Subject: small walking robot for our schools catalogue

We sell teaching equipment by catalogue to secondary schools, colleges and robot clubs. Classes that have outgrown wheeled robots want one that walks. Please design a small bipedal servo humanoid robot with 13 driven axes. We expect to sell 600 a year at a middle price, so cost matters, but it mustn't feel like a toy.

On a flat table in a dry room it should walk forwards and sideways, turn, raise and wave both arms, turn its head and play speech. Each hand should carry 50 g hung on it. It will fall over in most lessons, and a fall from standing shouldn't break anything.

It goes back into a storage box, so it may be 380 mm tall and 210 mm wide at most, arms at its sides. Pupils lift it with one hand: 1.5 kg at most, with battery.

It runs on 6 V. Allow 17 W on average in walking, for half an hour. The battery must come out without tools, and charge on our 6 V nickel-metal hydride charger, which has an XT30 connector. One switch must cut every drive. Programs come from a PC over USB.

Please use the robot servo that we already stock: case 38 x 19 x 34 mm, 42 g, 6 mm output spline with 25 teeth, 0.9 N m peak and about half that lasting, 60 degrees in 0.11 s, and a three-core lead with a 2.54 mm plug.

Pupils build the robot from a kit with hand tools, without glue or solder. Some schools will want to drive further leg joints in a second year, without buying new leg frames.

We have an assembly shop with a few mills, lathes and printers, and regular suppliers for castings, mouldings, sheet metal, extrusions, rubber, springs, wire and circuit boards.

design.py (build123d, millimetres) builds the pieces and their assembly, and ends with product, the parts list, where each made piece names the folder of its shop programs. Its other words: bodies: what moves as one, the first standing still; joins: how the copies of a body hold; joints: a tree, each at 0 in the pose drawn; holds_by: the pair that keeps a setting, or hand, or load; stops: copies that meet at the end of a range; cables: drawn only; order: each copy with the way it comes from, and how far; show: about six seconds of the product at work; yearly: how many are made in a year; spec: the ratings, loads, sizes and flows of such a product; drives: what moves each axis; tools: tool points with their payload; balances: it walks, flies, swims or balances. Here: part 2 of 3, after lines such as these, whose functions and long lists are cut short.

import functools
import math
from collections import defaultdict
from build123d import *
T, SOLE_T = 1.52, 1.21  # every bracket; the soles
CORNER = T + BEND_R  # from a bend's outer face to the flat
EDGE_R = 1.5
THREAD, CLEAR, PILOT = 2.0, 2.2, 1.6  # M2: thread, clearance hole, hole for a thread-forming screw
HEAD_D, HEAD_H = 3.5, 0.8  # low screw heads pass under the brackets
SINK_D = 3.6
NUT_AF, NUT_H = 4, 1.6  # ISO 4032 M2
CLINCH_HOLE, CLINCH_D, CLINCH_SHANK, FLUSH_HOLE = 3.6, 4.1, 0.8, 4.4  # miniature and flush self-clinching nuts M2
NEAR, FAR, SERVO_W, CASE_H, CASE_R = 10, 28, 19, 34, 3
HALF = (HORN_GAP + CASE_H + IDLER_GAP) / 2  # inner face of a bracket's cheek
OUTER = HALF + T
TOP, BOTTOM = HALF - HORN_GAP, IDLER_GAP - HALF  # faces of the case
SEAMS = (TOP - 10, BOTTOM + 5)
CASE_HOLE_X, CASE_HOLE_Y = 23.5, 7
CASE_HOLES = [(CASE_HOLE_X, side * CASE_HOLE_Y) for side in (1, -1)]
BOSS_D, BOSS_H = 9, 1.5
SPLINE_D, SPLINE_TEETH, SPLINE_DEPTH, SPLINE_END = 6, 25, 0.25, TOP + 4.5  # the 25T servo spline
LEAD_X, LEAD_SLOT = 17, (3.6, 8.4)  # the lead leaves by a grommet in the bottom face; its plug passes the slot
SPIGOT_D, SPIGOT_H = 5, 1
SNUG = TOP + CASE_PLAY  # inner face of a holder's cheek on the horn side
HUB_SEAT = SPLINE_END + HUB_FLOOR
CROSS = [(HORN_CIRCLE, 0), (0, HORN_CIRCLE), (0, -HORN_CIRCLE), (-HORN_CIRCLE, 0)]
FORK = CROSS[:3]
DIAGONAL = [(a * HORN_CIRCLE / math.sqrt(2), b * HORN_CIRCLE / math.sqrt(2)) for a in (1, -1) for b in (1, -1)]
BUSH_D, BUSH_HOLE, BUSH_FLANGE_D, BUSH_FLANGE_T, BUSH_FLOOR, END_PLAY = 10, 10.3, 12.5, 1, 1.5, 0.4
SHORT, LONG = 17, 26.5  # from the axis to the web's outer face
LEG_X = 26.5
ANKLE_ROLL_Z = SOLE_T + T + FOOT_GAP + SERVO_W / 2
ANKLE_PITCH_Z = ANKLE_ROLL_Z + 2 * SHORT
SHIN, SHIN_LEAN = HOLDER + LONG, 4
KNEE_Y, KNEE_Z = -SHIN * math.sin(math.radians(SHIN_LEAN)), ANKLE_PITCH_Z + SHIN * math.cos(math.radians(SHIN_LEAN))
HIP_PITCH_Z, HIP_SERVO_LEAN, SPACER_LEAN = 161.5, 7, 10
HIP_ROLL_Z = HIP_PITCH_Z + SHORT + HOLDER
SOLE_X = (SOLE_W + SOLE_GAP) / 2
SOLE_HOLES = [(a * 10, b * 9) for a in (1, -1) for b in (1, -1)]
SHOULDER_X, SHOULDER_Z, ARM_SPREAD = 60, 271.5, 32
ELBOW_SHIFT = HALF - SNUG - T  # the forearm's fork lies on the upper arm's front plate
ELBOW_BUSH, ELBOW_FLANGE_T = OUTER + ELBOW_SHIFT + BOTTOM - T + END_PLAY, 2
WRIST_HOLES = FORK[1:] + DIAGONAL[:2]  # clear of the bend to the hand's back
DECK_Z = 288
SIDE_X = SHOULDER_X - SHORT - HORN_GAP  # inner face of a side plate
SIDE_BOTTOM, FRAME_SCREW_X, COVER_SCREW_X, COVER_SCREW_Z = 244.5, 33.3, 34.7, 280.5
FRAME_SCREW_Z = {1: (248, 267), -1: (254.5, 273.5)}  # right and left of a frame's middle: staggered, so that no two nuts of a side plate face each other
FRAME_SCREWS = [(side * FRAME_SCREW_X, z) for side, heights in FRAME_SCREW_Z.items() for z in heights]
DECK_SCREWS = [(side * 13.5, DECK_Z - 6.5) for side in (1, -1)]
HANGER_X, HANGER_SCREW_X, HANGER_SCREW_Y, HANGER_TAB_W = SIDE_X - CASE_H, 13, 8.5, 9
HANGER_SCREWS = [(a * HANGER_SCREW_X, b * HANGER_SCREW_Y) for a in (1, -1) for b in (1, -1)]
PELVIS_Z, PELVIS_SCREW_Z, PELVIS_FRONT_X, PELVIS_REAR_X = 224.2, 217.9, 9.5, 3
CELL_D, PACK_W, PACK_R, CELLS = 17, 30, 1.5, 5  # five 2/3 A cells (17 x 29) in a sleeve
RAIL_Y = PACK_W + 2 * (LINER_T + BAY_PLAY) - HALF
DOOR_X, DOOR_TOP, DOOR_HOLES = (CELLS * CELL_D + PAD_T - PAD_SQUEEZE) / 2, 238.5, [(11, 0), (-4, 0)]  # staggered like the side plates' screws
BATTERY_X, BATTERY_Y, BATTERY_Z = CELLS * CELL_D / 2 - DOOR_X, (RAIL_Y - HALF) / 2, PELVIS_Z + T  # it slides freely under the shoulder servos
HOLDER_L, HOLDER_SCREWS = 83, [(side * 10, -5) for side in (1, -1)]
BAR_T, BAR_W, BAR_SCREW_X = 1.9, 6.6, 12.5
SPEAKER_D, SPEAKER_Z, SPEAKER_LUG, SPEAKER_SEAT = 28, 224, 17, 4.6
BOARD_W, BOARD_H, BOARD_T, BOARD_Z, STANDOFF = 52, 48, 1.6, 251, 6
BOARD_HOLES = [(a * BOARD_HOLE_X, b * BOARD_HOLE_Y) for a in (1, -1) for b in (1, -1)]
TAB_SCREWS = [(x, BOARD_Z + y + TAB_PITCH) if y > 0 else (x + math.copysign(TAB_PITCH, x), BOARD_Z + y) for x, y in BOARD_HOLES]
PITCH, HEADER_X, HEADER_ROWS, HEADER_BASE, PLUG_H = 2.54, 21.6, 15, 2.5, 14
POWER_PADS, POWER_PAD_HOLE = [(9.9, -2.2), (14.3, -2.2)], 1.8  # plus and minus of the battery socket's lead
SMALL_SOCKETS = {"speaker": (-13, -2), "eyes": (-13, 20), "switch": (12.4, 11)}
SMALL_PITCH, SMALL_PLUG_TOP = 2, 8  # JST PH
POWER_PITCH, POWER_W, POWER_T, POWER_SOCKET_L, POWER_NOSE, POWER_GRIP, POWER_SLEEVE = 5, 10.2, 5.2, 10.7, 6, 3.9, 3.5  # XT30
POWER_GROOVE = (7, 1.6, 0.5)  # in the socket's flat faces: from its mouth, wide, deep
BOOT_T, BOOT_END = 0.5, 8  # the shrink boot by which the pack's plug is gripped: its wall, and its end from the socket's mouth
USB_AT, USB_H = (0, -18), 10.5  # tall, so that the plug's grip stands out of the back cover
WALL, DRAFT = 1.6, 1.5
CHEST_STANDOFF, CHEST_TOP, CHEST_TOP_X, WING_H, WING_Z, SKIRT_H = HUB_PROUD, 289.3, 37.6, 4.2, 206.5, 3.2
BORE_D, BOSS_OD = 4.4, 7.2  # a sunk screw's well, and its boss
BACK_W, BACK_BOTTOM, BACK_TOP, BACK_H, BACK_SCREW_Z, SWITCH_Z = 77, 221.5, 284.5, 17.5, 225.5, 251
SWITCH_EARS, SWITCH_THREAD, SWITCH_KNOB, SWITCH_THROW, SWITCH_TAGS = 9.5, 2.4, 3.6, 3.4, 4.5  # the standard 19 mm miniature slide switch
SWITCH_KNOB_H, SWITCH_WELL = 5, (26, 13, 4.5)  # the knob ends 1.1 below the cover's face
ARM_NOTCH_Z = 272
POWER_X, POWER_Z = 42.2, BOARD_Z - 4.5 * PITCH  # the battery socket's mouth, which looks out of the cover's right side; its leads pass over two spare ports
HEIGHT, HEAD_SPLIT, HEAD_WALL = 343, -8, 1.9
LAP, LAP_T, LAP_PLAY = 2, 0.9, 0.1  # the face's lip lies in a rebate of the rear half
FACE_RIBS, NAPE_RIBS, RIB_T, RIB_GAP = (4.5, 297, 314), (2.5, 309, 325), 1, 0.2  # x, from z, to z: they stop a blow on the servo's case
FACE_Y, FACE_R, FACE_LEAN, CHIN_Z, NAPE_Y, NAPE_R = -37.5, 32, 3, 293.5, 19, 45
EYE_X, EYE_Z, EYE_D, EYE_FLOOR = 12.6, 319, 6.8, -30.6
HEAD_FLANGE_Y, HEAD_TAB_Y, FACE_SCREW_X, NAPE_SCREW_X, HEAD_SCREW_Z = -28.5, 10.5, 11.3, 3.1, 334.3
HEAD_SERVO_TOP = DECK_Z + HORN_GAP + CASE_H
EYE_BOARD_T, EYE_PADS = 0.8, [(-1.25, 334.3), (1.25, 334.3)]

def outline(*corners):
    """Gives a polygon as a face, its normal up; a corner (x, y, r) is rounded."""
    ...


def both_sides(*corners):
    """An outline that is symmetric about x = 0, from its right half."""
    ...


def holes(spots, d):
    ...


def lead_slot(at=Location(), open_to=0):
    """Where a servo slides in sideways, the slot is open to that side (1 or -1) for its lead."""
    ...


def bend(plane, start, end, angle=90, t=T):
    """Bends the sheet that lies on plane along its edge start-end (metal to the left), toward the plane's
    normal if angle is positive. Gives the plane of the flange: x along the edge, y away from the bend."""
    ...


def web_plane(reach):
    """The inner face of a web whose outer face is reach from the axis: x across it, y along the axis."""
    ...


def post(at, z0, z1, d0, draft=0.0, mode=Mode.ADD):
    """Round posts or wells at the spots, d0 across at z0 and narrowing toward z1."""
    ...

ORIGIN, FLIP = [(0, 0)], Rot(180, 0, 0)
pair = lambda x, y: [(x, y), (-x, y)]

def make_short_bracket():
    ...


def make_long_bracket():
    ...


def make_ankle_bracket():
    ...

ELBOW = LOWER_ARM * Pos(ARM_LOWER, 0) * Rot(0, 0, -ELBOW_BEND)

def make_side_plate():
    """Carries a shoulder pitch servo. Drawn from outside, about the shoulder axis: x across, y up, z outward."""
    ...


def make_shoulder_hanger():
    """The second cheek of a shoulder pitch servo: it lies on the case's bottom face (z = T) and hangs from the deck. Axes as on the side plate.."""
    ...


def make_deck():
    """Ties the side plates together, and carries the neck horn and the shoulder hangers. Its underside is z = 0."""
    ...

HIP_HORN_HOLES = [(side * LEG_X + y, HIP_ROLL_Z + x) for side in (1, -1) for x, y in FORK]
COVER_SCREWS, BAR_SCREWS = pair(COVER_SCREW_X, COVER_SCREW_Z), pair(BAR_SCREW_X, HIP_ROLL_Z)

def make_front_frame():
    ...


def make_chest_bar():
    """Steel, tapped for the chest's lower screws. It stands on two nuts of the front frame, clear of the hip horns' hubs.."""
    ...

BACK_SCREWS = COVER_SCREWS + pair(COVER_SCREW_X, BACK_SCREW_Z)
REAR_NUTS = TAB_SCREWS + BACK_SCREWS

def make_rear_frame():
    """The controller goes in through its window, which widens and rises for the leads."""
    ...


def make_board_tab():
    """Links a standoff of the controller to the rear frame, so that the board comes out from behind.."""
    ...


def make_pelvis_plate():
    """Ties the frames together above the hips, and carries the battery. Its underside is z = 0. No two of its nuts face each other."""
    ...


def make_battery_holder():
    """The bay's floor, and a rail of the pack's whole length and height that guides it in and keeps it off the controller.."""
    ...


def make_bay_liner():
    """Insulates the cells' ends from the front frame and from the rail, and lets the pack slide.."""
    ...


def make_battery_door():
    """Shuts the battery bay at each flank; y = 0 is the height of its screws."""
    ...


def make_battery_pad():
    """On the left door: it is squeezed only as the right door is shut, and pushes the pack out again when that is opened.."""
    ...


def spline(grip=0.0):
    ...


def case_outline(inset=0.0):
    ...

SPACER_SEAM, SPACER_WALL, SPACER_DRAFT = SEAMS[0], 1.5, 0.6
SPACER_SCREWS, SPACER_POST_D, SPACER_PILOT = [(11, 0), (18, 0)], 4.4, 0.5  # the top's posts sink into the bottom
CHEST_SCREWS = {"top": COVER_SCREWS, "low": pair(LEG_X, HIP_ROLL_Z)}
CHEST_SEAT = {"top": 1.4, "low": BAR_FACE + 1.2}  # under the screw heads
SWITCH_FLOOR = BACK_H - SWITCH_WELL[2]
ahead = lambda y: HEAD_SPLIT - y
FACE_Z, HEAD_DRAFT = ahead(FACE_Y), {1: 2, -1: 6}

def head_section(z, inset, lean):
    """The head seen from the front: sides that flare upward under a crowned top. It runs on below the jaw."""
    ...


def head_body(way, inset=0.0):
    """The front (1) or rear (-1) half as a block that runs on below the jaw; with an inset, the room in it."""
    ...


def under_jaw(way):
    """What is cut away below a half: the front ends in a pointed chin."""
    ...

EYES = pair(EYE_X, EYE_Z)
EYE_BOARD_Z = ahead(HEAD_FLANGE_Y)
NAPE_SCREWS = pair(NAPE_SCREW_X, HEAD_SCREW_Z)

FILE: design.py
def head_lap(inset, start, depth):
    """The plug, behind the seam, that gives the face its lip and the rear half its rebate."""
    return Solid.make_loft([head_section(start, inset, 0), head_section(-depth, inset, 1)], True)


def head_block(way):
    with BuildPart() as part:
        add(head_body(way))
        if way > 0:
            add(head_lap(HEAD_WALL - LAP_T, 0, LAP))
    return part.part


def head_ribs(way):
    """Two ribs that end just short of the servo's case."""
    (x, low, high), case = (FACE_RIBS, -FAR) if way > 0 else (NAPE_RIBS, NEAR)
    with BuildPart() as part:
        with BuildSketch(Plane.XY.offset(ahead(case) + way * RIB_GAP)):
            with Locations(*pair(x, (low + high) / 2)):
                Rectangle(RIB_T, high - low)
        extrude(amount=way * 12, taper=-0.5)
    return part.part


def head_room(way):
    """The hollow of a half, round its ribs, its screw bosses and the sockets of the eyes."""
    with BuildPart() as part:
        add(head_body(way, HEAD_WALL))
        add(head_ribs(way), mode=Mode.SUBTRACT)
        if way > 0:
            boss = EYE_BOARD_Z + EYE_BOARD_T
            post(EYES, ahead(EYE_FLOOR) - 1, FACE_Z + 2, EYE_D + 2.4, -1, Mode.SUBTRACT)
            post(pair(FACE_SCREW_X, HEAD_SCREW_Z), boss, FACE_Z + 2, 4.2, -1, Mode.SUBTRACT)
            post(pair(FACE_SCREW_X, HEAD_SCREW_Z), boss, boss + 5.2, PILOT + 0.05, 0.6)
        else:
            add(head_lap(HEAD_WALL - LAP_T - LAP_PLAY, 0.5, LAP + 0.2))
            post(NAPE_SCREWS, ahead(HEAD_TAB_Y), ahead(NAPE_Y) - 2, BOSS_OD, -1, Mode.SUBTRACT)
    return part.part


def head_openings(way):
    """The eyes in the front half, two screw wells in the rear one."""
    with BuildPart() as part:
        if way > 0:
            post(EYES, ahead(EYE_FLOOR), FACE_Z + 1, EYE_D, -1)
            post(EYES, ahead(EYE_FLOOR), ahead(EYE_FLOOR) - 1, 4, DRAFT)
        else:
            seat = ahead(HEAD_TAB_Y) - HEAD_WALL
            post(NAPE_SCREWS, seat, ahead(NAPE_Y) - 1, BORE_D, -1)
            post(NAPE_SCREWS, seat, seat + HEAD_WALL, CLEAR)
    return part.part


def head_half(way):
    with BuildPart() as part:
        add(head_block(way))
        add(head_room(way), mode=Mode.SUBTRACT)
        add(under_jaw(way), mode=Mode.SUBTRACT)
        add(head_openings(way), mode=Mode.SUBTRACT)
    return part.part


def make_head_front():
    return head_half(1)


def make_head_rear():
    return head_half(-1)


def make_eye_lens():
    """Glued onto the floor of its socket; its dome slants with the cheek, lower toward +x."""
    with BuildPart() as part:
        Cylinder(EYE_D / 2 - 0.05, 6, align=(Align.CENTER, Align.CENTER, Align.MIN))
        chamfer(part.edges().group_by(Axis.Z)[0], 0.3)
        with Locations(Pos(0, 0, 3.5) * Rot(0, 22, 0) * Pos(0, 0, -14) * Rot(90, 0, 90)):
            Sphere(14, mode=Mode.INTERSECT)
        post(ORIGIN, 0, 1.2, 3.4, 10, Mode.SUBTRACT)
    return part.part


def make_eye_board():
    with BuildPart() as part:
        with BuildSketch():
            add(both_sides((EYE_X + 2, EYE_Z - 2.8, 1), (EYE_X + 2, HEAD_SCREW_Z + 3, 1)))
            holes(pair(FACE_SCREW_X, HEAD_SCREW_Z), CLEAR)
        extrude(amount=EYE_BOARD_T)
    return part.part


def make_head_bracket():
    """Lies on the head servo (z = 0): a flange of the face's width holds that and the eye board, a tab the rear half.."""
    front, rear, wide, tab = HEAD_FLANGE_Y + CORNER, HEAD_TAB_Y - CORNER, FACE_SCREW_X + 3, NAPE_SCREW_X + 3
    rise = HEAD_SCREW_Z - HEAD_SERVO_TOP - CORNER
    with BuildPart() as part:
        with BuildSketch():
            add(both_sides((wide, front), (wide, front + 6, EDGE_R), (tab, front + 14, 3), (tab, rear)))
            holes([(y, -x) for x, y in CASE_HOLES] + ORIGIN, CLEAR)
            lead_slot(Rot(0, 0, -90))
        with BuildSketch(bend(Plane.XY, (-wide, front), (wide, front))):
            add(both_sides((wide, 0), (wide, rise + 2.8, EDGE_R), (3.5, rise + 2.8, 1), (3.5, rise - 2.2, 1)))  # the notch passes the eyes' lead
            holes(pair(FACE_SCREW_X, rise), CLEAR)
        with BuildSketch(bend(Plane.XY, (tab, rear), (-tab, rear))):
            add(both_sides((tab, 0), (tab, rise + 2.8, EDGE_R)))
            holes(pair(NAPE_SCREW_X, rise), CLINCH_HOLE)
        extrude(amount=T)
    return part.part


# ---------------------------------------------------------------- controller and its plugs

HEADER_PINS = [((col - 1) * PITCH, (row - (HEADER_ROWS - 1) / 2) * PITCH) for row in range(HEADER_ROWS) for col in range(3)]


def make_controller():
    with BuildPart() as part:
        with BuildSketch():
            RectangleRounded(BOARD_W, BOARD_H, 1.5)
            holes(BOARD_HOLES, CLEAR)
            holes(POWER_PADS, POWER_PAD_HOLE)
        extrude(amount=BOARD_T)
    return part.part


def make_standoff():
    with BuildPart() as part:
        with BuildSketch():
            RegularPolygon(1.75, 6, major_radius=False)
            holes(ORIGIN, THREAD)
        extrude(amount=STANDOFF)
    return part.part


def make_servo_header():
    """Fifteen three-pin ports, 2.54 mm pitch; the tails in the board are left out."""
    with BuildPart() as part:
        with BuildSketch():
            Rectangle(3 * PITCH, HEADER_ROWS * PITCH)
        extrude(amount=HEADER_BASE)
        with BuildSketch(Plane.XY.offset(HEADER_BASE)):
            with Locations(*HEADER_PINS):
                Rectangle(0.64, 0.64)
        extrude(amount=6)
    return part.part


def make_servo_plug():
    """The plain header has no key. Plus is the middle pin, and a resistor in each signal line holds a plug that is turned round to 3 mA."""
    with BuildPart() as part:
        with BuildSketch() as body:
            Rectangle(3 * PITCH, PITCH - 0.08)
            chamfer(body.vertices().group_by(Axis.Y)[-1], 0.6)
        extrude(amount=PLUG_H)
        with BuildSketch():
            with GridLocations(PITCH, 0, 3, 1):
                Rectangle(0.6, 0.6)
        extrude(amount=7, mode=Mode.SUBTRACT)
    return part.part


def power_outline(inset=0.0):
    """The XT30's section, keyed by two chamfers."""
    x, y, key = POWER_T / 2 - inset, POWER_W / 2 - inset, 1.7 - 0.6 * inset
    return both_sides((x - key, -y), (x, key - y), (x, y))


def make_power_socket():
    """Its mouth is z = 0; the solder cups, in their sleeves, point to +z."""
    pins, (groove, groove_w, groove_h) = [(0, side * POWER_PITCH / 2) for side in (1, -1)], POWER_GROOVE
    with BuildPart() as part:
        with BuildSketch():
            add(power_outline())
        extrude(amount=POWER_SOCKET_L)
        with BuildSketch():
            add(power_outline(0.6))
        extrude(amount=POWER_NOSE + 0.1, mode=Mode.SUBTRACT)
        post(pins, 1, POWER_NOSE + 0.1, 2)
        post(pins, POWER_SOCKET_L, POWER_SOCKET_L + POWER_SLEEVE, 3.2)
        with Locations(*((x, 0, groove) for x, _ in pair(POWER_T / 2, 0))):
            Box(2 * groove_h, 2 * POWER_W, groove_w, mode=Mode.SUBTRACT)
    return part.part


def make_power_plug():
    """On the pack's lead; its contacts are sunk in its nose. A glued boot over its body and solder cups is the grip, and relieves the two cores."""
    pins = [(0, side * POWER_PITCH / 2) for side in (1, -1)]
    with BuildPart() as part:
        with BuildSketch():
            add(power_outline())
        extrude(amount=-POWER_GRIP)
        with BuildSketch():
            add(power_outline(0.65))
        extrude(amount=POWER_NOSE)
        post(pins, POWER_NOSE, 0.5, 1.96, mode=Mode.SUBTRACT)
        with BuildSketch(Plane.XY.offset(-BOOT_T)):
            RectangleRounded(POWER_T + 2 * BOOT_T, POWER_W + 2 * BOOT_T, 2 * BOOT_T)
        extrude(amount=BOOT_T - BOOT_END)
        chamfer(part.edges().group_by(Axis.Z)[0], 0.8)
    return part.part


def small_plug_outline(grip=0.0):
    return both_sides((2.4 + grip, -1.7 - grip), (2.4 + grip, 1.7 + grip), (0.8, 1.7 + grip), (0.8, 2.25))


def make_small_socket():
    with BuildPart() as part:
        with BuildSketch():
            Rectangle(5.9, 4.5)
        extrude(amount=6)
        with BuildSketch(Plane.XY.offset(1.5)):
            add(small_plug_outline())
        extrude(amount=4.5, mode=Mode.SUBTRACT)
    return part.part


def make_small_plug():
    with BuildPart() as part:
        with BuildSketch(Plane.XY.offset(1.5)):
            add(small_plug_outline(0.02))
        extrude(amount=SMALL_PLUG_TOP - 1.5)
    return part.part


def make_usb_socket():
    """USB-C, upright on the board; its long side runs up, as the back cover's window does."""
    with BuildPart() as part:
        with BuildSketch():
            RectangleRounded(3.2, 9, 1.5)
        extrude(amount=USB_H)
        with BuildSketch(Plane.XY.offset(USB_H)):
            RectangleRounded(2.6, 8.4, 1.25)
        extrude(amount=-6.2, mode=Mode.SUBTRACT)
        with BuildSketch(Plane.XY.offset(USB_H - 6.2)):
            Rectangle(0.7, 6.7)
        extrude(amount=5)
    return part.part


# ---------------------------------------------------------------- bought units

def make_servo_case():
    with BuildPart() as part:
        with BuildSketch(Plane.XY.offset(BOTTOM)):
            add(case_outline())
        extrude(amount=CASE_H)
        chamfer(part.edges().group_by(Axis.Z)[0] + part.edges().group_by(Axis.Z)[-1], 0.8)
        for z in SEAMS:
            with BuildSketch(Plane.XY.offset(z)):
                Rectangle(4 * FAR, 2 * SERVO_W)
                add(case_outline(0.25), mode=Mode.SUBTRACT)
        extrude(amount=0.3, mode=Mode.SUBTRACT)
        with BuildSketch(Plane.XY.offset(TOP)):
            with Locations((15.5, 0)):
                RectangleRounded(9, 14.5, 0.8)  # the label's recess
        extrude(amount=-0.3, mode=Mode.SUBTRACT)
        post(ORIGIN, TOP, TOP + BOSS_H, BOSS_D)
        post(ORIGIN, TOP + BOSS_H, TOP - 12, SPLINE_D + 0.06, mode=Mode.SUBTRACT)
        post(ORIGIN, TOP - 2, TOP - 4, 9.1, mode=Mode.SUBTRACT)
        post(CASE_HOLES, TOP, TOP - 6, PILOT, mode=Mode.SUBTRACT)
        post(CASE_HOLES + ORIGIN, BOTTOM, BOTTOM + 7.5, PILOT, mode=Mode.SUBTRACT)
        post(ORIGIN, BOTTOM, BOTTOM + SPIGOT_H, SPIGOT_D, mode=Mode.SUBTRACT)
    return part.part


def make_servo_output():
    with BuildPart() as part:
        post(ORIGIN, TOP - 11.9, TOP + BOSS_H, SPLINE_D)
        post(ORIGIN, TOP - 2.03, TOP - 3.97, 9)
        with BuildSketch(Plane.XY.offset(TOP + BOSS_H)):
            add(spline())
        extrude(amount=SPLINE_END - TOP - BOSS_H)
        post(ORIGIN, SPLINE_END, SPLINE_END - 8, PILOT, mode=Mode.SUBTRACT)
    return part.part


def make_battery():
    """Five cells side by side in a sleeve, lying along y; z = 0 is its underside. A tab of the sleeve stands up at the end that is pulled."""
    with BuildPart() as part:
        with BuildSketch(Plane.XZ):
            with Locations((0, CELL_D / 2)):
                SlotOverall(CELLS * CELL_D, CELL_D)
        extrude(amount=PACK_W / 2, both=True)
        fillet(part.edges().group_by(Axis.Y)[0] + part.edges().group_by(Axis.Y)[-1], PACK_R)
        with BuildSketch(Plane.XZ):
            with Locations((0, CELL_D / 2)), GridLocations(CELL_D, CELL_D + 11, CELLS - 1, 2):
                Circle(6.2)
        extrude(amount=PACK_W, both=True, mode=Mode.SUBTRACT)
        with BuildSketch(Plane.YZ.offset(0.2 - CELLS * CELL_D / 2)):
            with Locations((-4, CELL_D - 2.5)):
                RectangleRounded(14, 12, 2)
        extrude(amount=0.3)
    return part.part


def make_speaker():
    """Its lugs bear on z = 0; the cone looks toward +z."""
    with BuildPart() as part:
        with BuildSketch(Plane.XZ):
            r = SPEAKER_D / 2
            add(outline((0, -5), (7, -5), (7, -2.5), (r - 2, -0.8), (r, -0.8), (r, 1.2), (r - 1.2, 1.2), (5, -0.8), (0, 0)))
        revolve(axis=Axis.Z)
        with BuildSketch():
            with Locations(*pair(SPEAKER_LUG - 1, 0)):
                SlotOverall(7, 5)
            holes(pair(SPEAKER_LUG, 0), CLEAR)
        extrude(amount=-0.8)
    return part.part


def make_switch_body():
    """Its ears, with tapped collars, bear on z = 0 under the back cover's well; two solder tags stand below."""
    with BuildPart() as part:
        with BuildSketch():
            SlotOverall(2 * SWITCH_EARS + 4.6, 4.6)
        extrude(amount=-0.6)
        post(pair(SWITCH_EARS, 0), 0, -SWITCH_THREAD, THREAD + 1.2)
        post(pair(SWITCH_EARS, 0), 0, -SWITCH_THREAD, THREAD, mode=Mode.SUBTRACT)
        with BuildSketch():
            Rectangle(15, 7.2)
        extrude(amount=-6.5)
        with BuildSketch(Plane.XY.offset(-6.5)):
            with Locations((0, 0), (-SWITCH_TAGS, 0)):
                Rectangle(0.4, 2)
        extrude(amount=-3.5)
        with BuildSketch():
            Rectangle(SWITCH_KNOB + SWITCH_THROW, SWITCH_KNOB + 0.1)
        extrude(amount=-0.6, mode=Mode.SUBTRACT)
        with BuildSketch(Plane.XY.offset(-0.6)):
            Rectangle(8.1 + SWITCH_THROW, 5.1)
        extrude(amount=-2.4, mode=Mode.SUBTRACT)
    return part.part


def make_switch_slider():
    with BuildPart() as part:
        with BuildSketch(Plane.XY.offset(-0.65)):
            Rectangle(8, 5)
        extrude(amount=-2.35)
        with BuildSketch(Plane.XY.offset(-0.65)):
            Rectangle(SWITCH_KNOB, SWITCH_KNOB)
        extrude(amount=SWITCH_KNOB_H + 0.65)
        chamfer(part.edges().group_by(Axis.Z)[-1], 0.4)
    return part.part


CLIP_BORE, CLIP_T, CLIP_W = 6, 0.7, 4.4
CLIP_RISE = CLIP_BORE / 2 + CLIP_T


def make_cable_clip():
    """A nylon P-clip: its screw is on the z axis, its loop lies along x."""
    with BuildPart() as part:
        with BuildSketch(Plane.YZ):
            with Locations((CASE_HOLE_Y, CLIP_RISE)):
                Circle(CLIP_RISE)
            add(outline((-2.2, 0), (CASE_HOLE_Y - 1, 0), (CASE_HOLE_Y - 1, 2 * CLIP_T), (-2.2, 2 * CLIP_T)))
            holes([(CASE_HOLE_Y, CLIP_RISE)], CLIP_BORE)
        extrude(amount=CLIP_W / 2, both=True)
        post(ORIGIN, 0, 2 * CLIP_T, CLEAR, mode=Mode.SUBTRACT)
    return part.part


def make_screw(length, sunk=False):
    """A 2 mm precision screw with a low head and a cross recess (JCIS 10-70, type 3)."""
    r, top = THREAD / 2, 0 if sunk else HEAD_H
    head = [(r, r - SINK_D / 2), (HEAD_D / 2, (HEAD_D - SINK_D) / 2), (HEAD_D / 2, 0)] if sunk else [(r, 0), (HEAD_D / 2, 0), (HEAD_D / 2, top, 0.45)]
    with BuildPart() as part:
        with BuildSketch(Plane.XZ):
            add(outline((0, -length), (r - 0.25, -length), (r, 0.25 - length), *head, (0, top)))
        revolve(axis=Axis.Z)
        with BuildSketch(Plane.XY.offset(top)):
            Rectangle(2, 0.5)
            Rectangle(0.5, 2)
        extrude(amount=-0.6, mode=Mode.SUBTRACT)
    return part.part


def make_thumb_screw():
    """M2x5; the knurl of its head is left out."""
    r = THREAD / 2
    with BuildPart() as part:
        with BuildSketch(Plane.XZ):
            add(outline((0, -5), (r - 0.25, -5), (r, -4.75), (r, 0), (3, 0, 0.3), (3, 3, 0.5), (0, 3)))
        revolve(axis=Axis.Z)
    return part.part


def make_nut():
    with BuildPart() as part:
        with BuildSketch():
            RegularPolygon(NUT_AF / 2, 6, major_radius=False)
            holes(ORIGIN, THREAD)
        extrude(amount=NUT_H)
    return part.part


def make_clinch_nut():
    """Its shoulder bears on z = 0. The knurl and the groove into which the sheet flows are left out."""
    with BuildPart() as part:
        post(ORIGIN, 0, NUT_H, CLINCH_D)
        post(ORIGIN, 0, -CLINCH_SHANK, CLINCH_HOLE + 0.08)
        post(ORIGIN, -CLINCH_SHANK, NUT_H, THREAD, mode=Mode.SUBTRACT)
    return part.part


def make_flush_nut():
    """Lies within the sheet, below z = 0. Its thin hexagon, which is pressed into the sheet, is left out."""
    with BuildPart() as part:
        post(ORIGIN, 0, -1.5, FLUSH_HOLE + 0.08)
        post(ORIGIN, 0, -1.5, THREAD, mode=Mode.SUBTRACT)
    return part.part


# ---------------------------------------------------------------- where every copy goes, and in which order

PLACES, BODIES, JOINS, JOINTS, DRIVES, CABLES = defaultdict(list), defaultdict(list, trunk=[]), [], [], [], []
SIDES = {"left": 1, "right": -1}
X, Y, Z = Vector(1, 0, 0), Vector(0, 1, 0), Vector(0, 0, 1)
frame = lambda origin, x, z: Plane(origin, x, z).location
point = lambda at, *local: (at * Pos(*local)).position
toward = lambda at, *local: point(at, *local) - at.position
numbers = lambda vector: [round(v, 4) for v in vector]


def copy(piece, at, body):
    PLACES[piece].append(at)
    BODIES[body].append(name := f"{piece}-{len(PLACES[piece])}")
    return name


def put(names, way=None, travel=12):
    """A step of the order: these copies come from that way."""
    return {"put": names if isinstance(names, list) else [names], **({"from": numbers(way), "travel": travel} if way else {})}


def aside(name, steps, way=None, travel=40):
    """Steps that are done on the bench, and the one that brings their result in."""
    return [{"group": name, "steps": steps}, put("@" + name, way, travel)]


def screws(piece, seat, spots, body):
    """Screws whose heads bear on the plane z = 0 of seat."""
    return put([copy(piece, seat * Pos(*spot), body) for spot in spots], toward(seat, 0, 0, 1))


def nuts(seat, spots, body):
    """Nuts that bear on the plane z = 0 of seat."""
    return screws("Nut", seat, spots, body) | {"travel": 4}


def clinched(sheet, seat, spots, body, piece="Clinch nut"):
    """Nuts that are pressed into that copy, from above the plane z = 0 of seat."""
    step = screws(piece, seat, spots, body) | {"travel": 4}
    JOINS.extend([nut, sheet, "press"] for nut in step["put"])
    return step


above = lambda at, z: at * Pos(0, 0, z)
below = lambda at, z: at * Pos(0, 0, z) * Rot(0, 180, 0) * Rot(0, 0, 180)
flipped = lambda spots: [(x, -y) for x, y in spots]  # the same spots, seen from below


def servo(name, case, horn, on, moves, turns, way):
    """A servo as the joint of that name, with its case at one frame and its output at another.
    turns names the body of the case, then that of the output; way is the joint's positive axis."""
    unit = [copy("Servo case", case, turns[0]), copy("Servo output", horn, turns[1])]
    JOINTS.append({"name": name, "type": "hinge", "on": on, "moves": moves, "at": numbers(case.position), "axis": numbers(way), "range": RANGES[name.split(" ", 1)[-1]]})
    if name in MAKE_WAY:
        JOINTS[-1]["after"] = MAKE_WAY[name]
    DRIVES.append({"joint": name, "by": unit, "rated": 0.45, "peak": 0.9, "speed": 545, "brake": False})  # the lasting torque is put at half the stall torque
    return unit


# From the pose as drawn; outward and forward are positive. The ankle rolls outward until its servo meets the cross bracket;
# a hip rolls through all its range once the arms and the other leg have made way
RANGES = {"yaw": [-90, 90], "shoulder pitch": [-90, 90], "shoulder roll": [-7, 153], "hip roll": [-40, 70], "hip pitch": [-80, 100],
          "ankle pitch": [-60, 90], "ankle roll": [-58, 16]}
MAKE_WAY = {f"{side} hip roll": {"left shoulder roll": 120, "right shoulder roll": 120, f"{other} hip roll": 70} for side, other in (("left", "right"), ("right", "left"))}


def horn_on(at, body, shaft):
    """A horn is pushed onto that copy's spline, and takes its centre screw, which bites three diameters deep."""
    JOINS.append([horn := copy("Horn", at, body), shaft, "press"])
    return [put(horn, toward(at, 0, 0, 1)), screws("Tapping screw 8", above(at, HUB_SEAT), ORIGIN, body)]


def with_horn(name, case, horn, on, moves, turns, way):
    """The steps that give a servo, as above, its horn."""
    unit = servo(name, case, horn, on, moves, turns, way)
    return [put(unit), *horn_on(horn, turns[1], unit[1])]


def bush_in(case, body):
    return [put(copy("Idler bush", below(case, BOTTOM), body), toward(case, 0, 0, -1)), screws("Tapping screw 8", below(case, BOTTOM - BUSH_FLOOR), ORIGIN, body)]


def hung(case, case_body, bracket, bracket_body):
    """What closes a joint once its bracket is round the hub: the idler bush, and three screws in the horn."""
    return [*bush_in(case, case_body), screws("Horn screw", above(bracket, OUTER), FORK, bracket_body)]


def held(case, body, top, bottom):
    return [screws("Tapping screw 6", above(case, SNUG + T), top, body), screws("Tapping screw 6", below(case, BOTTOM - T), flipped(bottom), body)]


def clipped(case, hole, body):
    """A cable clip under one of the screws in a case's bottom face, with its loop over the middle of the case."""
    seat = below(case, BOTTOM - T) * Pos(hole[0], -hole[1]) * Rot(0, 0, 0 if hole[1] > 0 else 180)
    return [put(copy("Cable clip", seat, body), toward(seat, 0, 0, 1)), screws("Tapping screw 8", above(seat, 2 * CLIP_T), ORIGIN, body)]


def web_face(bracket, reach, depth=0.0):
    """The inner face of a bracket's web; with a depth, the far face of what lies on the web."""
    inside = bracket * web_plane(reach).location
    return above(inside, depth) if depth else inside * FLIP


def bolted(bracket, reach, spots, body, sunk=False):
    """Bolts a piece to a bracket's web. Sunk heads lie in that piece, under its servo; else the nuts lie on it."""
    inside, outside = web_face(bracket, reach), web_face(bracket, reach, 2 * T)
    if sunk:
        return [screws("Sunk screw 5", outside, spots, body), nuts(inside, spots, body)]
    return [screws("Screw 5", inside, spots, body), nuts(outside * Rot(0, 0, 90), spots, body)]


def leg_frames(s):
    """The frames of a leg's servo cases and brackets. Pitch horns face inward, roll horns forward."""
    at = lambda y, z: (s * LEG_X, y, z)
    lean = lambda a, up: Vector(0, -math.sin(math.radians(a)), up * math.cos(math.radians(a)))
    shin = lean(SHIN_LEAN, 1)
    return {"hip roll": frame(at(0, HIP_ROLL_Z), -Z, -Y), "hip horn": frame(at(0, HIP_ROLL_Z), Z, -Y),
            "hip pitch": frame(at(0, HIP_PITCH_Z), lean(HIP_SERVO_LEAN, -1), -s * X), "hip bracket": frame(at(0, HIP_PITCH_Z), Z, -s * X),
            "spacer": frame(at(KNEE_Y, KNEE_Z), lean(SPACER_LEAN, 1), -s * X), "knee bracket": frame(at(KNEE_Y, KNEE_Z), -shin, -s * X),
            "ankle pitch": frame(at(0, ANKLE_PITCH_Z), shin, -s * X), "pitch bracket": frame(at(0, ANKLE_PITCH_Z), -Z, -s * X),
            "ankle roll": frame(at(0, ANKLE_ROLL_Z), s * X, -Y), "roll bracket": frame(at(0, ANKLE_ROLL_Z), Z, -Y)}


def leg(side, s):
    f, hand = leg_frames(s), side.capitalize()
    hip, limb, ankle, foot = (f"{side} {name}" for name in ("hip", "leg", "ankle", "foot"))
    handed = lambda spots: [(x, s * y) for x, y in spots]
    rear = lambda case: sorted(CASE_HOLES, key=lambda hole: -point(case, *hole).Y)  # the hole nearer the back first
    plate = lambda x: frame((s * (LEG_X + x) - T / 2, 0, HIP_PITCH_Z), Y, X)

    spacer = [put(stub := copy("Spacer top", f["spacer"], limb)), put(copy("Spacer bottom", f["spacer"], limb), s * X),
              screws("Tapping screw 6", below(f["spacer"], SPACER_SEAM - SPACER_WALL), SPACER_SCREWS, limb) | {"travel": 20},
              *horn_on(f["knee bracket"], limb, stub)]
    hip_servo = with_horn(f"{side} hip pitch", f["hip pitch"], f["hip bracket"], hip, limb, (limb, hip), -X)
    thigh = [put(copy("Outer thigh plate", plate(T / 2 - BOTTOM), limb)),
             *aside(f"{side} hip pitch servo", hip_servo, -s * X), *aside(f"{side} spacer", spacer, -s * X),
             screws("Tapping screw 6", below(f["hip pitch"], BOTTOM - T), flipped(rear(f["hip pitch"])[1:]), limb), *clipped(f["hip pitch"], rear(f["hip pitch"])[0], limb),
             screws("Tapping screw 6", below(f["spacer"], BOTTOM - T), CASE_HOLES, limb),
             put(copy("Inner thigh plate", plate(-TOP - T / 2), limb), -s * X),
             *(screws("Tapping screw 6", above(f[case], TOP + T), CASE_HOLES, limb) for case in ("hip pitch", "spacer"))]

    ankle_servo = with_horn(f"{side} ankle pitch", f["ankle pitch"], f["pitch bracket"], limb, ankle, (limb, ankle), -X)
    shin = [put(copy("Shin holder", f["ankle pitch"], limb)), put(copy("Long bracket", f["knee bracket"], limb), toward(f["ankle pitch"], 1, 0, 0)),
            *bolted(f["knee bracket"], LONG, CROSS, limb, sunk=True), *aside(f"{side} ankle pitch servo", ankle_servo, toward(f["ankle pitch"], 0, 1, 0)),
            *held(f["ankle pitch"], limb, CASE_HOLES, rear(f["ankle pitch"])[1:]), *clipped(f["ankle pitch"], rear(f["ankle pitch"])[0], limb)]

    roll_servo = with_horn(f"{side} hip roll", f["hip roll"], f["hip horn"], "trunk", hip, (hip, "trunk"), -s * Y)
    cross = [put(copy(f"{hand} hip holder", f["hip roll"], hip)), put(copy("Short bracket", f["hip bracket"], hip), -Z),
             *bolted(f["hip bracket"], SHORT, DIAGONAL, hip, sunk=True), *aside(f"{side} hip roll servo", roll_servo, -s * X),
             *held(f["hip roll"], hip, handed(CASE_HOLES[1:]), CASE_HOLES)]

    foot_servo = with_horn(f"{side} ankle roll", f["ankle roll"], f["roll bracket"], ankle, foot, (foot, ankle), -s * Y)
    ankle_cross = [put(copy("Ankle bracket", f["roll bracket"], ankle)), put(copy("Short bracket", f["pitch bracket"], ankle), Z),
                   *bolted(f["pitch bracket"], SHORT, DIAGONAL, ankle)]
    sole, bracket = Pos(s * SOLE_X, 0, 0), copy(f"{hand} foot bracket", f["ankle roll"], foot)
    heel = [put(bracket), clinched(bracket, above(sole, SOLE_T + T), SOLE_HOLES, foot, "Flush nut"), *aside(f"{side} ankle roll servo", foot_servo, Z),
            *held(f["ankle roll"], foot, handed(CASE_HOLES[1:]), CASE_HOLES),
            *aside(f"{side} ankle cross", ankle_cross, Z), *hung(f["ankle roll"], foot, f["roll bracket"], ankle)]

    return [*thigh, *aside(f"{side} shin", shin, toward(f["knee bracket"], 1, 0, 0)), *hung(f["spacer"], limb, f["knee bracket"], limb),
            *aside(f"{side} hip cross", cross, Z), *hung(f["hip pitch"], limb, f["hip bracket"], hip),
            *aside(f"{side} ankle and foot", heel, -Z), *hung(f["ankle pitch"], limb, f["pitch bracket"], ankle),
            put(copy("Sole", sole, foot), -Z), screws("Sunk screw 3", sole * FLIP, SOLE_HOLES, foot)]


def arm_frames(s):
    spread = math.radians(ARM_SPREAD)
    roll = frame((s * SHOULDER_X, 0, SHOULDER_Z), (s * math.sin(spread), 0, -math.cos(spread)), -Y)
    elbow = roll * Pos(ELBOW.position.X, s * ELBOW.position.Y) * Rot(0, 0, s * ELBOW.orientation.Z)
    pitch = frame((s * (SIDE_X - TOP), 0, SHOULDER_Z), -Z, s * X)
    return {"pitch": pitch, "roll": roll, "bracket": frame(roll.position, -s * X, -Y), "elbow": elbow, "forearm": above(elbow, -ELBOW_SHIFT)}


def flank(side, s):
    """A shoulder pitch servo between its side plate and its hanger."""
    pitch, shoulder = arm_frames(s)["pitch"], f"{side} shoulder"
    plate, hanger = copy("Side plate", flank_at(s, SIDE_X, SHOULDER_Z), "trunk"), copy("Shoulder hanger", flank_at(s, HANGER_X - T, SHOULDER_Z), "trunk")
    unit = servo(f"{side} shoulder pitch", pitch, pitch, "trunk", shoulder, ("trunk", shoulder), -X)
    with_nuts = [put(hanger), clinched(hanger, below(Location(), DECK_Z - 2 * T), [(x, y) for x, y in HANGER_SCREWS if x * s > 0], "trunk")]
    return [put(plate), clinched(plate, below(flank_at(s, SIDE_X), 0), flipped(DECK_SCREWS), "trunk"),
            clinched(plate, front_at(HALF - T), [(s * FRAME_SCREW_X, z) for z in FRAME_SCREW_Z[-s]], "trunk"),
            clinched(plate, rear_at(T - HALF), [(-s * FRAME_SCREW_X, z) for z in FRAME_SCREW_Z[s]], "trunk"),
            put(unit, -s * X), screws("Tapping screw 6", above(pitch, TOP + T), CASE_HOLES, "trunk"), *horn_on(pitch, shoulder, unit[1]),
            *aside(f"{side} hanger", with_nuts, -s * X), screws("Tapping screw 6", below(pitch, BOTTOM - T), CASE_HOLES + ORIGIN, "trunk")]


def arm(side, s):
    f, hand, shoulder, limb = arm_frames(s), side.capitalize(), f"{side} shoulder", f"{side} arm"
    roll_servo = with_horn(f"{side} shoulder roll", f["roll"], f["bracket"], shoulder, limb, (limb, shoulder), -s * Y)
    blade, wrist = copy(f"{hand} hand", f["forearm"], limb), [(-s * x, y) for x, y in WRIST_HOLES]
    forearm = [put(blade), clinched(blade, web_face(f["forearm"], LONG, 2 * T), wrist, limb),
               put(copy("Long bracket", f["forearm"], limb), toward(f["elbow"], -1, 0, 0)), screws("Screw 5", web_face(f["forearm"], LONG), wrist, limb)]
    bush, channel = below(f["elbow"], BOTTOM - T), copy(f"{hand} upper arm", f["roll"], limb)
    steps = [put(channel), clinched(channel, above(f["elbow"], BOTTOM), ORIGIN, limb),
             *aside(f"{side} shoulder roll servo", roll_servo, toward(f["roll"], 0, -s, 0)),
             *held(f["roll"], limb, CASE_HOLES, CASE_HOLES), *aside(f"{side} forearm", forearm, toward(f["elbow"], 1, 0, 0)),
             screws("Screw 5", above(f["forearm"], OUTER), FORK, limb), nuts(below(f["elbow"], SNUG), FORK, limb),  # a spanner reaches them between the cheeks
             put(copy("Elbow bush", bush, limb), Y), screws("Screw 12", above(bush, ELBOW_BUSH + ELBOW_FLANGE_T), ORIGIN, limb)]
    return [put(copy("Short bracket", f["bracket"], shoulder), s * X), screws("Horn screw", web_face(f["bracket"], SHORT), CROSS, shoulder),
            *aside(limb, steps, s * X), *hung(f["roll"], limb, f["bracket"], shoulder)]


NECK = frame((0, 0, DECK_Z + HALF), -Y, -Z)
front_at = lambda y: frame((0, y, 0), X, -Y)  # x across, y up, z toward the front
rear_at = lambda y: frame((0, y, 0), -X, Y)
flank_at = lambda s, x, z=0: frame((s * x, 0, z), s * Y, s * X)  # z outward
BOARD = rear_at(OUTER - STANDOFF) * Pos(0, BOARD_Z)  # its upper face
CHEST, BACK = front_at(-OUTER - CHEST_STANDOFF), rear_at(OUTER)
SWITCH = BACK * Pos(0, SWITCH_Z, SWITCH_FLOOR - WALL)
BATTERY = Pos(BATTERY_X, BATTERY_Y, BATTERY_Z)
POWER = frame((-POWER_X, OUTER + POWER_W / 2, POWER_Z), -Z, X)  # its chamfered minus side lies on the rear frame, so that the plus lead runs high over the header's bare pins
PORTS = {"hip roll": -7, "hip pitch": -6, "ankle pitch": -3, "ankle roll": -1, "shoulder pitch": 5, "shoulder roll": 7}  # rows from the header's middle
NECK_PORT = 3
port = lambda s, row: BOARD * Pos(-s * HEADER_X, row * PITCH, HEADER_BASE)


def neck():
    """The head stands on its servo's horn alone. In a hard fall the resin output gear gives first; it is the kit's spare part."""
    bracket = copy("Head bracket", Pos(0, 0, HEAD_SERVO_TOP), "head")
    with_nuts = [put(bracket), clinched(bracket, front_at(HEAD_TAB_Y - T), NAPE_SCREWS, "head")]
    unit = [*with_horn("head yaw", NECK, NECK, "trunk", "head", ("head", "trunk"), Z),
            *aside("head bracket", with_nuts, Z), screws("Tapping screw 6", below(NECK, BOTTOM - T), flipped(CASE_HOLES[1:]) + ORIGIN, "head"),
            *clipped(NECK, CASE_HOLES[0], "head")]
    return [put(copy("Deck", Pos(0, 0, DECK_Z - T), "trunk")), *aside("head servo", unit, Z), screws("Horn screw", above(NECK, OUTER), CROSS, "trunk")]


def head():
    shell = front_at(HEAD_SPLIT)
    face = copy("Head front", shell, "head")
    lenses = [copy("Eye lens", shell * Pos(x, z, ahead(EYE_FLOOR)) * Rot(0, 0, 0 if x > 0 else 180), "head") for x, z in EYES]
    JOINS.extend([lens, face, "glue"] for lens in lenses)
    mask = [put(face), put(lenses, -Y), put(copy("Eye board", front_at(HEAD_FLANGE_Y), "head"), Y, 30)]
    return [*aside("face", mask, -Y), screws("Tapping screw 7", rear_at(HEAD_FLANGE_Y + T), pair(FACE_SCREW_X, HEAD_SCREW_Z), "head") | {"travel": 45},
            put(copy("Head rear", shell, "head"), Y, 35), screws("Screw 5", rear_at(HEAD_TAB_Y + HEAD_WALL), NAPE_SCREWS, "head")]

def controller():
    """The controller with its standoffs and tabs goes in from behind; then the leads are plugged in."""
    board = copy("Controller", above(BOARD, -BOARD_T), "trunk")
    sockets, plugs = [], []

    def socket(piece, at, plug, seats):
        sockets.append(name := copy(piece, at, "trunk"))
        JOINS.append([name, board, "solder"])  # by its tails, which aren't drawn
        for seat in seats:
            plugs.append(copy(plug, seat, "trunk"))
            JOINS.append([plugs[-1], name, "press"])  # it holds by its sprung contacts, and pulls off by hand

    for s in SIDES.values():
        socket("Servo header", BOARD * Pos(-s * HEADER_X, 0), "Servo plug", [port(s, row) for row in [*PORTS.values()] + [NECK_PORT] * (s > 0)])
    for at in SMALL_SOCKETS.values():
        socket("Small socket", BOARD * Pos(*at), "Small plug", [BOARD * Pos(*at)])
    socket("USB socket", BOARD * Pos(*USB_AT), None, [])  # the PC's cable isn't drawn
    tabs = [BACK * Pos((x + to_x) / 2, (BOARD_Z + y + to_z) / 2) * Rot(0, 0, 90 * (y > 0)) for (x, y), (to_x, to_z) in zip(BOARD_HOLES, TAB_SCREWS)]
    steps = [put(board), put(sockets, Y), put([copy("Standoff", BOARD * Pos(*hole), "trunk") for hole in BOARD_HOLES], Y),
             screws("Screw 4", below(BOARD, -BOARD_T), BOARD_HOLES, "trunk"),
             put([copy("Board tab", at, "trunk") for at in tabs], Y), screws("Screw 4", above(BOARD, STANDOFF + T), BOARD_HOLES, "trunk")]
    return [*aside("controller", steps, Y), screws("Screw 5", above(BACK, T), TAB_SCREWS, "trunk"), *(put(plug, Y, 20) for plug in plugs)]


def trunk():
    front_holes, rear_holes = pair(PELVIS_FRONT_X, PELVIS_SCREW_Z), pair(PELVIS_REAR_X, PELVIS_SCREW_Z)
    front, plate = copy("Front frame", front_at(-HALF), "trunk"), copy("Pelvis plate", Pos(0, 0, PELVIS_Z - T), "trunk")
    holder, cells = copy("Battery holder", Pos(0, 0, PELVIS_Z), "trunk"), Pos(0, BATTERY_Z + CELL_D / 2)
    liners = [copy("Bay liner", at * cells, "trunk") for at in (rear_at(-HALF), front_at(RAIL_Y))]
    JOINS.extend([liner, wall, "glue"] for liner, wall in zip(liners, (front, holder)))  # self-adhesive
    seats = [(rear_at(T - HALF), front_holes), (front_at(HALF - T), rear_holes), (below(Location(), PELVIS_Z - T), flipped(HOLDER_SCREWS)),
             *((below(flank_at(s, DOOR_X, PELVIS_SCREW_Z), -T), DOOR_HOLES) for s in SIDES.values())]
    pelvis = [put(plate), *(clinched(plate, seat, spots, "trunk") for seat, spots in seats),
              put(holder, Z), screws("Sunk screw 5", Pos(0, 0, BATTERY_Z), HOLDER_SCREWS, "trunk"), put(liners[1], -Y)]
    steps = [put(front), clinched(front, rear_at(-HALF), COVER_SCREWS, "trunk"), clinched(front, front_at(-OUTER), BAR_SCREWS, "trunk"),
             put(liners[0], Y), *aside("pelvis", pelvis, Y)]
    for side, s in SIDES.items():
        steps += aside(f"{side} flank", flank(side, s), Y)
    steps += [screws("Screw 5", front_at(-OUTER), FRAME_SCREWS + front_holes, "trunk"), *aside("neck", neck(), Z),
              *(screws("Screw 5", flank_at(s, SIDE_X + 2 * T), DECK_SCREWS, "trunk") for s in SIDES.values()),
              screws("Sunk screw 5", Pos(0, 0, DECK_Z), HANGER_SCREWS, "trunk")]
    for side, s in SIDES.items():
        steps += aside(f"{side} leg", leg(side, s), Y, 140)
    rear = copy("Rear frame", rear_at(HALF), "trunk")
    steps += [screws("Horn screw", front_at(-OUTER), HIP_HORN_HOLES, "trunk"), *aside("rear frame", [put(rear), clinched(rear, front_at(HALF), REAR_NUTS, "trunk")], Y),
              screws("Screw 5", rear_at(OUTER), FRAME_SCREWS + rear_holes, "trunk")]
    for side, s in SIDES.items():
        steps += bush_in(leg_frames(s)["hip roll"], f"{side} hip")
    return steps + controller()


def shells():
    speaker, bar = CHEST * Pos(0, SPEAKER_Z, SPEAKER_SEAT), front_at(-OUTER - NUT_H)
    chest = [put(copy("Chest shell", CHEST, "trunk")), put(copy("Speaker", speaker, "trunk"), Y), screws("Horn screw", below(speaker, -0.8), pair(SPEAKER_LUG, 0), "trunk")]
    switch = [copy("Switch body", SWITCH, "trunk"), copy("Switch slider", SWITCH * Pos(-SWITCH_THROW / 2, 0), "switch")]
    back = [put(copy("Back cover", BACK, "trunk")), put(switch, -Y, 20), screws("Screw 4", above(SWITCH, WALL), pair(SWITCH_EARS, 0), "trunk")]
    socket = put(copy("Power socket", POWER, "trunk"), Y)  # it lies on the rear frame, on its leads, and the cover's pocket comes down over it
    return [socket, *aside("back", back, Y), screws("Screw 5", above(BACK, WALL), BACK_SCREWS, "trunk") | {"travel": 20},
            put(copy("Chest bar", bar * Pos(0, HIP_ROLL_Z), "trunk"), -Y), screws("Screw 4", above(bar, BAR_T), BAR_SCREWS, "trunk"), *aside("chest", chest, -Y),
            *(screws(screw, above(CHEST, CHEST_SEAT[where]), CHEST_SCREWS[where], "trunk") | {"travel": 20} for where, screw in (("top", "Screw 7"), ("low", "Screw 3")))]


def battery():
    """The left door stays shut. The pack goes in and out by the right one, without tools, under the raised arm."""
    left, right = (flank_at(s, DOOR_X, PELVIS_SCREW_Z) for s in SIDES.values())
    door, pad = copy("Battery door", left, "trunk"), copy("Battery pad", below(flank_at(1, DOOR_X, BATTERY_Z + CELL_D / 2), 0) * Pos(BATTERY_Y, 0), "trunk")
    JOINS.append([pad, door, "glue"])  # self-adhesive
    return [*aside("left door", [put(door), put(pad, -X)], X), screws("Screw 5", above(left, T), DOOR_HOLES, "trunk"),
            put(copy("Battery", BATTERY, "trunk"), -X, 90), put(copy("Battery door", right, "trunk"), -X), screws("Thumb screw", above(right, T), DOOR_HOLES, "trunk")]


def battery_plug():
    """The pack's plug stands clear of the back cover's right side, with a finger's room above and below.
    It is pulled there, and goes into the charger with the pack in its bay."""
    JOINS.append([plug := copy("Power plug", POWER, "trunk"), "Power socket-1", "press"])  # it holds by its sprung contacts, and pulls off by hand
    return [put(plug, -X, 8)]


ORDER = [*trunk(), *battery(), *(step for side, s in SIDES.items() for step in arm(side, s)), *head(), *shells(), *battery_plug()]


# ---------------------------------------------------------------- leads

WIRE, POWER_WIRE, THIN_WIRE = 1.2, 2.4, 0.9  # over the insulation of 24, 16 and 28 AWG
BLACK, RED, BROWN = "black rubber", "#a0302a rubber", "#6a2822 rubber"
LEAD_BEND, POWER_BEND = 3 * WIRE, 3 * POWER_WIRE
LAYER = 1.4  # from one flat lead to the next, where they lie on each other outside the cover
PLUG_TOP = OUTER - STANDOFF + HEADER_BASE + PLUG_H
LANES = (HEADER_X, 27.5)  # under the cover a leg's four leads lie in two lanes, two deep
COIL_R, COIL_X, COIL_Y, COIL_TOP = 10.5, 59, (33, 27), 14.5  # a turn of lead behind each shoulder pays out through its two ranges


def lead(way, s=1, cores=(BROWN, RED, BLACK), d=WIRE):  # signal, plus, ground
    """The cores of one lead, side by side. A point of its way is (body, place, heading, across), given for the left side;
    the length of across spreads the cores, in diameters."""
    sided = lambda v: numbers(Vector(s * v[0], v[1], v[2]))
    for k, finish in enumerate(cores):
        shift = (k - (len(cores) - 1) / 2) * d
        CABLES.append({"d": d, "finish": finish, "through": [[body, sided(tuple(Vector(at) + Vector(across) * shift)), sided(tuple(Vector(heading).normalized()))]
                                                            for body, at, heading, across in way]})


def flat(way, layer=0):
    """The way of a lead that lies flat in that layer of a bundle. A point of the bundle is (body, place, heading, the side that its layers face)."""
    across = lambda heading, face: Vector(heading).cross(Vector(face)).normalized() * 1.05
    return [(body, Vector(at) + across(heading, face).cross(Vector(heading)).normalized() * layer * LAYER, heading, across(heading, face)) for body, at, heading, face in way]


def from_port(row, heading, layer=0):
    """Out of a servo plug, and round into the room under the back cover."""
    top, heading, radius, pins = point(port(1, row), 0, 0, PLUG_H), Vector(heading).normalized(), LEAD_BEND + layer * WIRE, X * (PITCH / WIRE)
    return [("trunk", top, Y, pins), ("trunk", top + (Y + heading) * radius, heading, pins)]


def into_case(case, body, coming, across, rise=LEAD_BEND):
    """Round a bend, and into the bottom face of a servo."""
    end, inward = point(case, LEAD_X, 0, BOTTOM), toward(case, 0, 0, 1)
    return [(body, end - (inward + Vector(coming).normalized()) * rise, coming, across), (body, end, inward, across)]


def leg_leads(side, s):
    f = leg_frames(1)
    hip, limb, ankle, foot = (f"{side} {name}" for name in ("hip", "leg", "ankle", "foot"))
    down = {"hip pitch": toward(f["hip pitch"], 1, 0, 0), "ankle pitch": toward(f["ankle pitch"], -1, 0, 0)}
    clip = lambda case, along: (limb, point(f[case], CASE_HOLE_X, 0, BOTTOM - T - CLIP_RISE) + down[case] * along, down[case], X)
    turn = point(port(1, PORTS["hip roll"]), 0, 0, 0).Z - LEAD_BEND  # below the lowest plug the leads dip to the cover's notch

    def out(name, lane, layer):
        x, y = LANES[lane], PLUG_TOP + LEAD_BEND + layer * WIRE
        into_lane = [("trunk", (x + 1.2, y, turn + 5), -Z, X * 1.05)] if lane else []
        dip = [("trunk", (x, y, turn), -Z, X * (1 if lane else PITCH / WIRE))] if lane or layer else []
        return [*from_port(PORTS[name], (0.85, 0, -0.53) if lane else -Z, layer), *into_lane, *dip, *flat([("trunk", (x, 32, BACK_BOTTOM), (0, -0.45, -1), Y)], layer)]

    behind = [(hip, (28.7, 32.5, 210), (0.2, 0.4, -1), Y)]
    over_hip = [(hip, (33, 38, 197), (0.45, 0, -0.9), Y), (hip, (47, 28, 181), (0.6, -0.7, -0.45), (0.7, 0.7, 0)), (limb, (55.5, 5, 164), (0.05, -0.4, -1), X)]
    to_shin = [(limb, (52.5, -1.3, 151), (-0.2, -0.1, -1), X), clip("hip pitch", -2), clip("hip pitch", 3),
               (limb, (52, KNEE_Y, KNEE_Z), -Z, X), clip("ankle pitch", -3), clip("ankle pitch", 2)]
    bight = [(hip, (23.5, 31, 194.5), (0.1, 0.1, -1), X), (hip, (25.5, 26, 189.5), (0.2, -1, 0.1), X)]  # slack for the hip's roll
    lead([*out("hip roll", 0, 0), (hip, (22, 26.5, 209), (0.1, -0.1, -1), X), *bight, (hip, point(f["hip roll"], LEAD_X, 0, BOTTOM), -Y, X)], s)
    lead([*out("hip pitch", 0, 1), *flat([(hip, (25.5, 29.5, 209), (0.5, 0.2, -1), Y)]), *flat(over_hip, -1), *into_case(f["hip pitch"], limb, down["hip pitch"], -Y, 6.5)], s)
    lead([*out("ankle pitch", 1, 0), *flat(behind + over_hip + to_shin[:-1]), *into_case(f["ankle pitch"], limb, down["ankle pitch"], -Y, T + CLIP_RISE)], s)
    lead([*out("ankle roll", 1, 1), *flat(behind + over_hip + to_shin, 1), *flat([(limb, (53, 2, 45), (0.05, 0.25, -1), X), (ankle, (53, 27, 30), (-0.1, 0.9, -0.4), X),
          (foot, (47, 36, 19), (-0.5, 0, -0.85), X), (foot, (43.5, 26, ANKLE_ROLL_Z), -Y, X), (foot, point(f["ankle roll"], LEAD_X, 0, BOTTOM), -Y, X)])], s)


def arm_leads(side, s):
    f, shoulder, limb = arm_frames(1), f"{side} shoulder", f"{side} arm"
    (first, last), z, onward = COIL_Y, SHOULDER_Z + COIL_TOP - COIL_R, Vector(0.85, 0, -0.53)
    lead([*from_port(PORTS["shoulder roll"], (0.8, 0, 0.6)), ("trunk", (32, 35.4, ARM_NOTCH_Z + 1.5), (1, -0.35, 0), -Z * 1.1),
          ("trunk", (BACK_W / 2, first, ARM_NOTCH_Z), (1, -0.1, -0.25), (-0.25, -0.5, -1)),
          (shoulder, (COIL_X, first, z - COIL_R), X, -Y), (shoulder, (COIL_X + COIL_R, first - 1, z), Z, -Y), (shoulder, (COIL_X, last + 1, z + COIL_R), -X, -Y),
          (shoulder, (COIL_X - COIL_R, last, z), -Z, -Y), (limb, (58, last, 263), onward, (-0.4, -0.7, -0.65)),
          (limb, point(f["roll"], LEAD_X, 0, BOTTOM), -Y, toward(f["roll"], 0, -1, 0))], s)
    over, between = BOARD_Z + BOARD_H / 2 + 4, HANGER_X - LEAD_BEND  # over the board, and down between the two hangers
    lead([*from_port(PORTS["shoulder pitch"], (-0.85, 0, 0.53)), ("trunk", (11.8, 32.4, 269.6), (-0.55, -0.75, 0.4), (0.55, 0, 0.85)), ("trunk", (between, 18, over), -Y, Z),
          ("trunk", (between, 6, over), -Y, Z), ("trunk", (between, 0, over - 6), -Z, -Y), *into_case(f["pitch"], "trunk", -Z, -Y)], s)


def other_leads():
    clip = HEAD_SERVO_TOP + T + CLIP_RISE
    slack = DECK_Z + 5  # behind the neck the leads lie in a loop, which pays out as the head turns
    neck_way = [("trunk", (9, 31.5, BACK_TOP), (-0.1, -0.2, 1), -Y), ("trunk", (0, 31, slack), -X, -Y), ("trunk", (-8, 23, slack), -Y, X), ("head", (-2, 14.5, slack), X, Y),
                ("head", (6.5, 12.8, slack + 8), (0.15, 0, 1), Y), ("head", (8.5, 12.5, clip - 7), (0.05, 0, 1), Y), ("head", (9, 6, clip - 0.8), (-0.3, -1, 0.1), Z),
                ("head", (5.5, -3.5, clip - 0.6), (-0.3, -1, 0), Z)]
    lead([*from_port(NECK_PORT, (-0.85, 0, 0.53)), *flat([("trunk", (10, 37.2, 270), (-0.25, 0, 1), -Y), *neck_way]), *into_case(NECK, "head", (-0.3, -0.95, 0), -X, 4.8)])
    plug = lambda name: point(BOARD, *SMALL_SOCKETS[name], SMALL_PLUG_TOP)
    small, thin = X * (SMALL_PITCH / THIN_WIRE), {"cores": (BLACK, RED), "d": THIN_WIRE}
    lead([("trunk", plug("eyes"), Y, small), ("trunk", plug("eyes") + Vector(-0.5, 4, 4), (-0.3, 0, 1), X * 1.2), *flat(neck_way, 1),
          ("head", (2.5, -12, clip + 2), (-0.3, -1, 0), Z * 1.3), ("head", (0, -CASE_HOLE_X + 3, clip + 1.7), -Y, X * 1.3),
          ("head", (0, HEAD_FLANGE_Y, EYE_PADS[0][1]), -Y, X * (2 * EYE_PADS[1][0] / THIN_WIRE))], **thin)
    over = SHOULDER_Z + NEAR + 2.5  # over the shoulder servo, then a loop that lets the chest be laid aside
    lead([("trunk", plug("speaker"), Y, small), ("trunk", (15.5, 28, 252), (0.7, 0, 0.7), (0.8, 0, -0.8)), ("trunk", (24, 28, 254), X, -Z),
          ("trunk", (28, 22, 254), -Y, (-0.9, 0, -0.7)), ("trunk", (28, 12.5, 262), Z, -X * 1.1), ("trunk", (28, 12.5, 274), Z, -X),
          ("trunk", (28, 0, over), -Y, -X), ("trunk", (27, -14, 272), -Z, -X), ("trunk", (27, -14, 254), -Z, -X), ("trunk", (21, -14, 248), -X, Z * 1.1),
          ("trunk", (15, -15, 264), Z, X), ("trunk", (14, -21, 270), -Y, X), ("trunk", (13, -28, 260), -Z, X),
          ("trunk", point(CHEST, 7.5, SPEAKER_Z + 7.5, SPEAKER_SEAT - 1.6), (-0.6, -0.2, -0.75), (1.6, 0, -1.2))], **thin)
    lead([("trunk", plug("switch"), Y, small), ("trunk", plug("switch") + Vector(2.2, 3.7, 3), (0.6, 0, 0.8), (0.9, 0, -0.7)), ("trunk", (0, 26, 266), (1, 0, -0.2), -Z * 1.1),
          ("trunk", (9, 26, 255), -Z, -X), ("trunk", (9, 26, 243), -Z, -X), ("trunk", (4.5, 25.5, 238.5), -X, Z), ("trunk", (1, 25.3, 242.5), (0.1, 0, 1), X * 1.2),
          ("trunk", point(SWITCH, -SWITCH_TAGS / 2, -1, -8.5), Z, X * (SWITCH_TAGS / THIN_WIRE))], **thin)  # its loop lets the back cover be lifted off the plug


def power_leads():
    """From the battery socket over the header to the controller."""
    over_pins, climb = OUTER + 4.1, math.radians(26)
    for pad, side, lean, finish in zip(POWER_PADS, (1, -1), (50, 56), (RED, BLACK)):
        cup, end = point(POWER, 0, side * POWER_PITCH / 2, POWER_SOCKET_L + POWER_SLEEVE), point(BOARD, *pad, 0)
        rise = [("trunk", cup + (X * math.sin(climb) + Y * (1 - math.cos(climb))) * POWER_BEND, X * math.cos(climb) + Y * math.sin(climb), Z)] if cup.Y < over_pins else []
        turn, onward = Vector(end.X - POWER_BEND, max(cup.Y, over_pins), POWER_Z), (-Y).rotate(Axis.X, -lean)
        lead([("trunk", cup, X, Z), *rise, ("trunk", turn, X, Z), ("trunk", turn + (X + onward) * POWER_BEND, onward, X), ("trunk", end, -Y, X)], cores=(finish,), d=POWER_WIRE)
    boot = point(POWER, 0, 0, -BOOT_END)
    lead([("trunk", boot, -X, Y * (POWER_PITCH / POWER_WIRE)), ("trunk", (-57.8, 32.1, 234.2), (-0.1, 0.65, -0.75), (-0.1, 1.65, -0.4)),
          ("trunk", (-52.4, 25.6, 217), (0.1, -1, -0.05), (1.2, 0.25, 0.4)), ("trunk", (-49.6, 13, 225), (0.1, -0.4, 0.9), (1.15, -0.4, 0)),
          ("trunk", (-49.6, 10.2, 235.1), (0.1, -0.3, 0.95), (0.2, -1.25, 0.15)),
          ("trunk", point(BATTERY, 3 - CELLS * CELL_D / 2, 10, CELL_D - 2), (0.9, -0.35, -0.3), (-0.25, -1.15, 0))], cores=(BLACK, RED), d=POWER_WIRE)


for side, s in SIDES.items():
    leg_leads(side, s)
    arm_leads(side, s)
other_leads()
power_leads()


def stride(sway, swing):
    """A moment of the walk: the legs lean together, and swing against each other and the arms, with both soles level."""
    return {f"{side} {joint}": s * angle for side, s in SIDES.items() for joint, angle in (
        ("hip roll", sway), ("ankle roll", -sway), ("hip pitch", swing), ("ankle pitch", -swing), ("shoulder pitch", -2 * swing))}


SHOW = [*({"move": stride(sway, swing), "seconds": 0.4} for sway, swing in ((10, 0), (0, 16), (-10, 0), (0, -16)) * 2), {"move": stride(0, 0), "seconds": 0.4},
        *({"move": {"left shoulder roll": left, "right shoulder roll": right, "head yaw": yaw}, "seconds": 0.6}
          for left, right, yaw in ((125, 20, 55), (80, 80, 0), (20, 125, -55), (0, 0, 0)))]


if __name__ == "__main__":
    copies = lambda name, shape: [at * shape for at in PLACES[name]]
    assembly = Compound(children=[
        *copies("Front frame", make_front_frame()),  # Front frame
        *copies("Rear frame", make_rear_frame()),  # Rear frame
        *copies("Side plate", make_side_plate()),  # Side plate
        *copies("Shoulder hanger", make_shoulder_hanger()),  # Shoulder hanger
        *copies("Deck", make_deck()),  # Deck
        *copies("Chest bar", make_chest_bar()),  # Chest bar
        *copies("Pelvis plate", make_pelvis_plate()),  # Pelvis plate
        *copies("Battery holder", make_battery_holder()),  # Battery holder
        *copies("Battery door", make_battery_door()),  # Battery door
        *copies("Board tab", make_board_tab()),  # Board tab
        *copies("Battery pad", make_battery_pad()),  # Battery pad
        *copies("Bay liner", make_bay_liner()),  # Bay liner
        *copies("Short bracket", make_short_bracket()),  # Short bracket
        *copies("Long bracket", make_long_bracket()),  # Long bracket
        *copies("Ankle bracket", make_ankle_bracket()),  # Ankle bracket
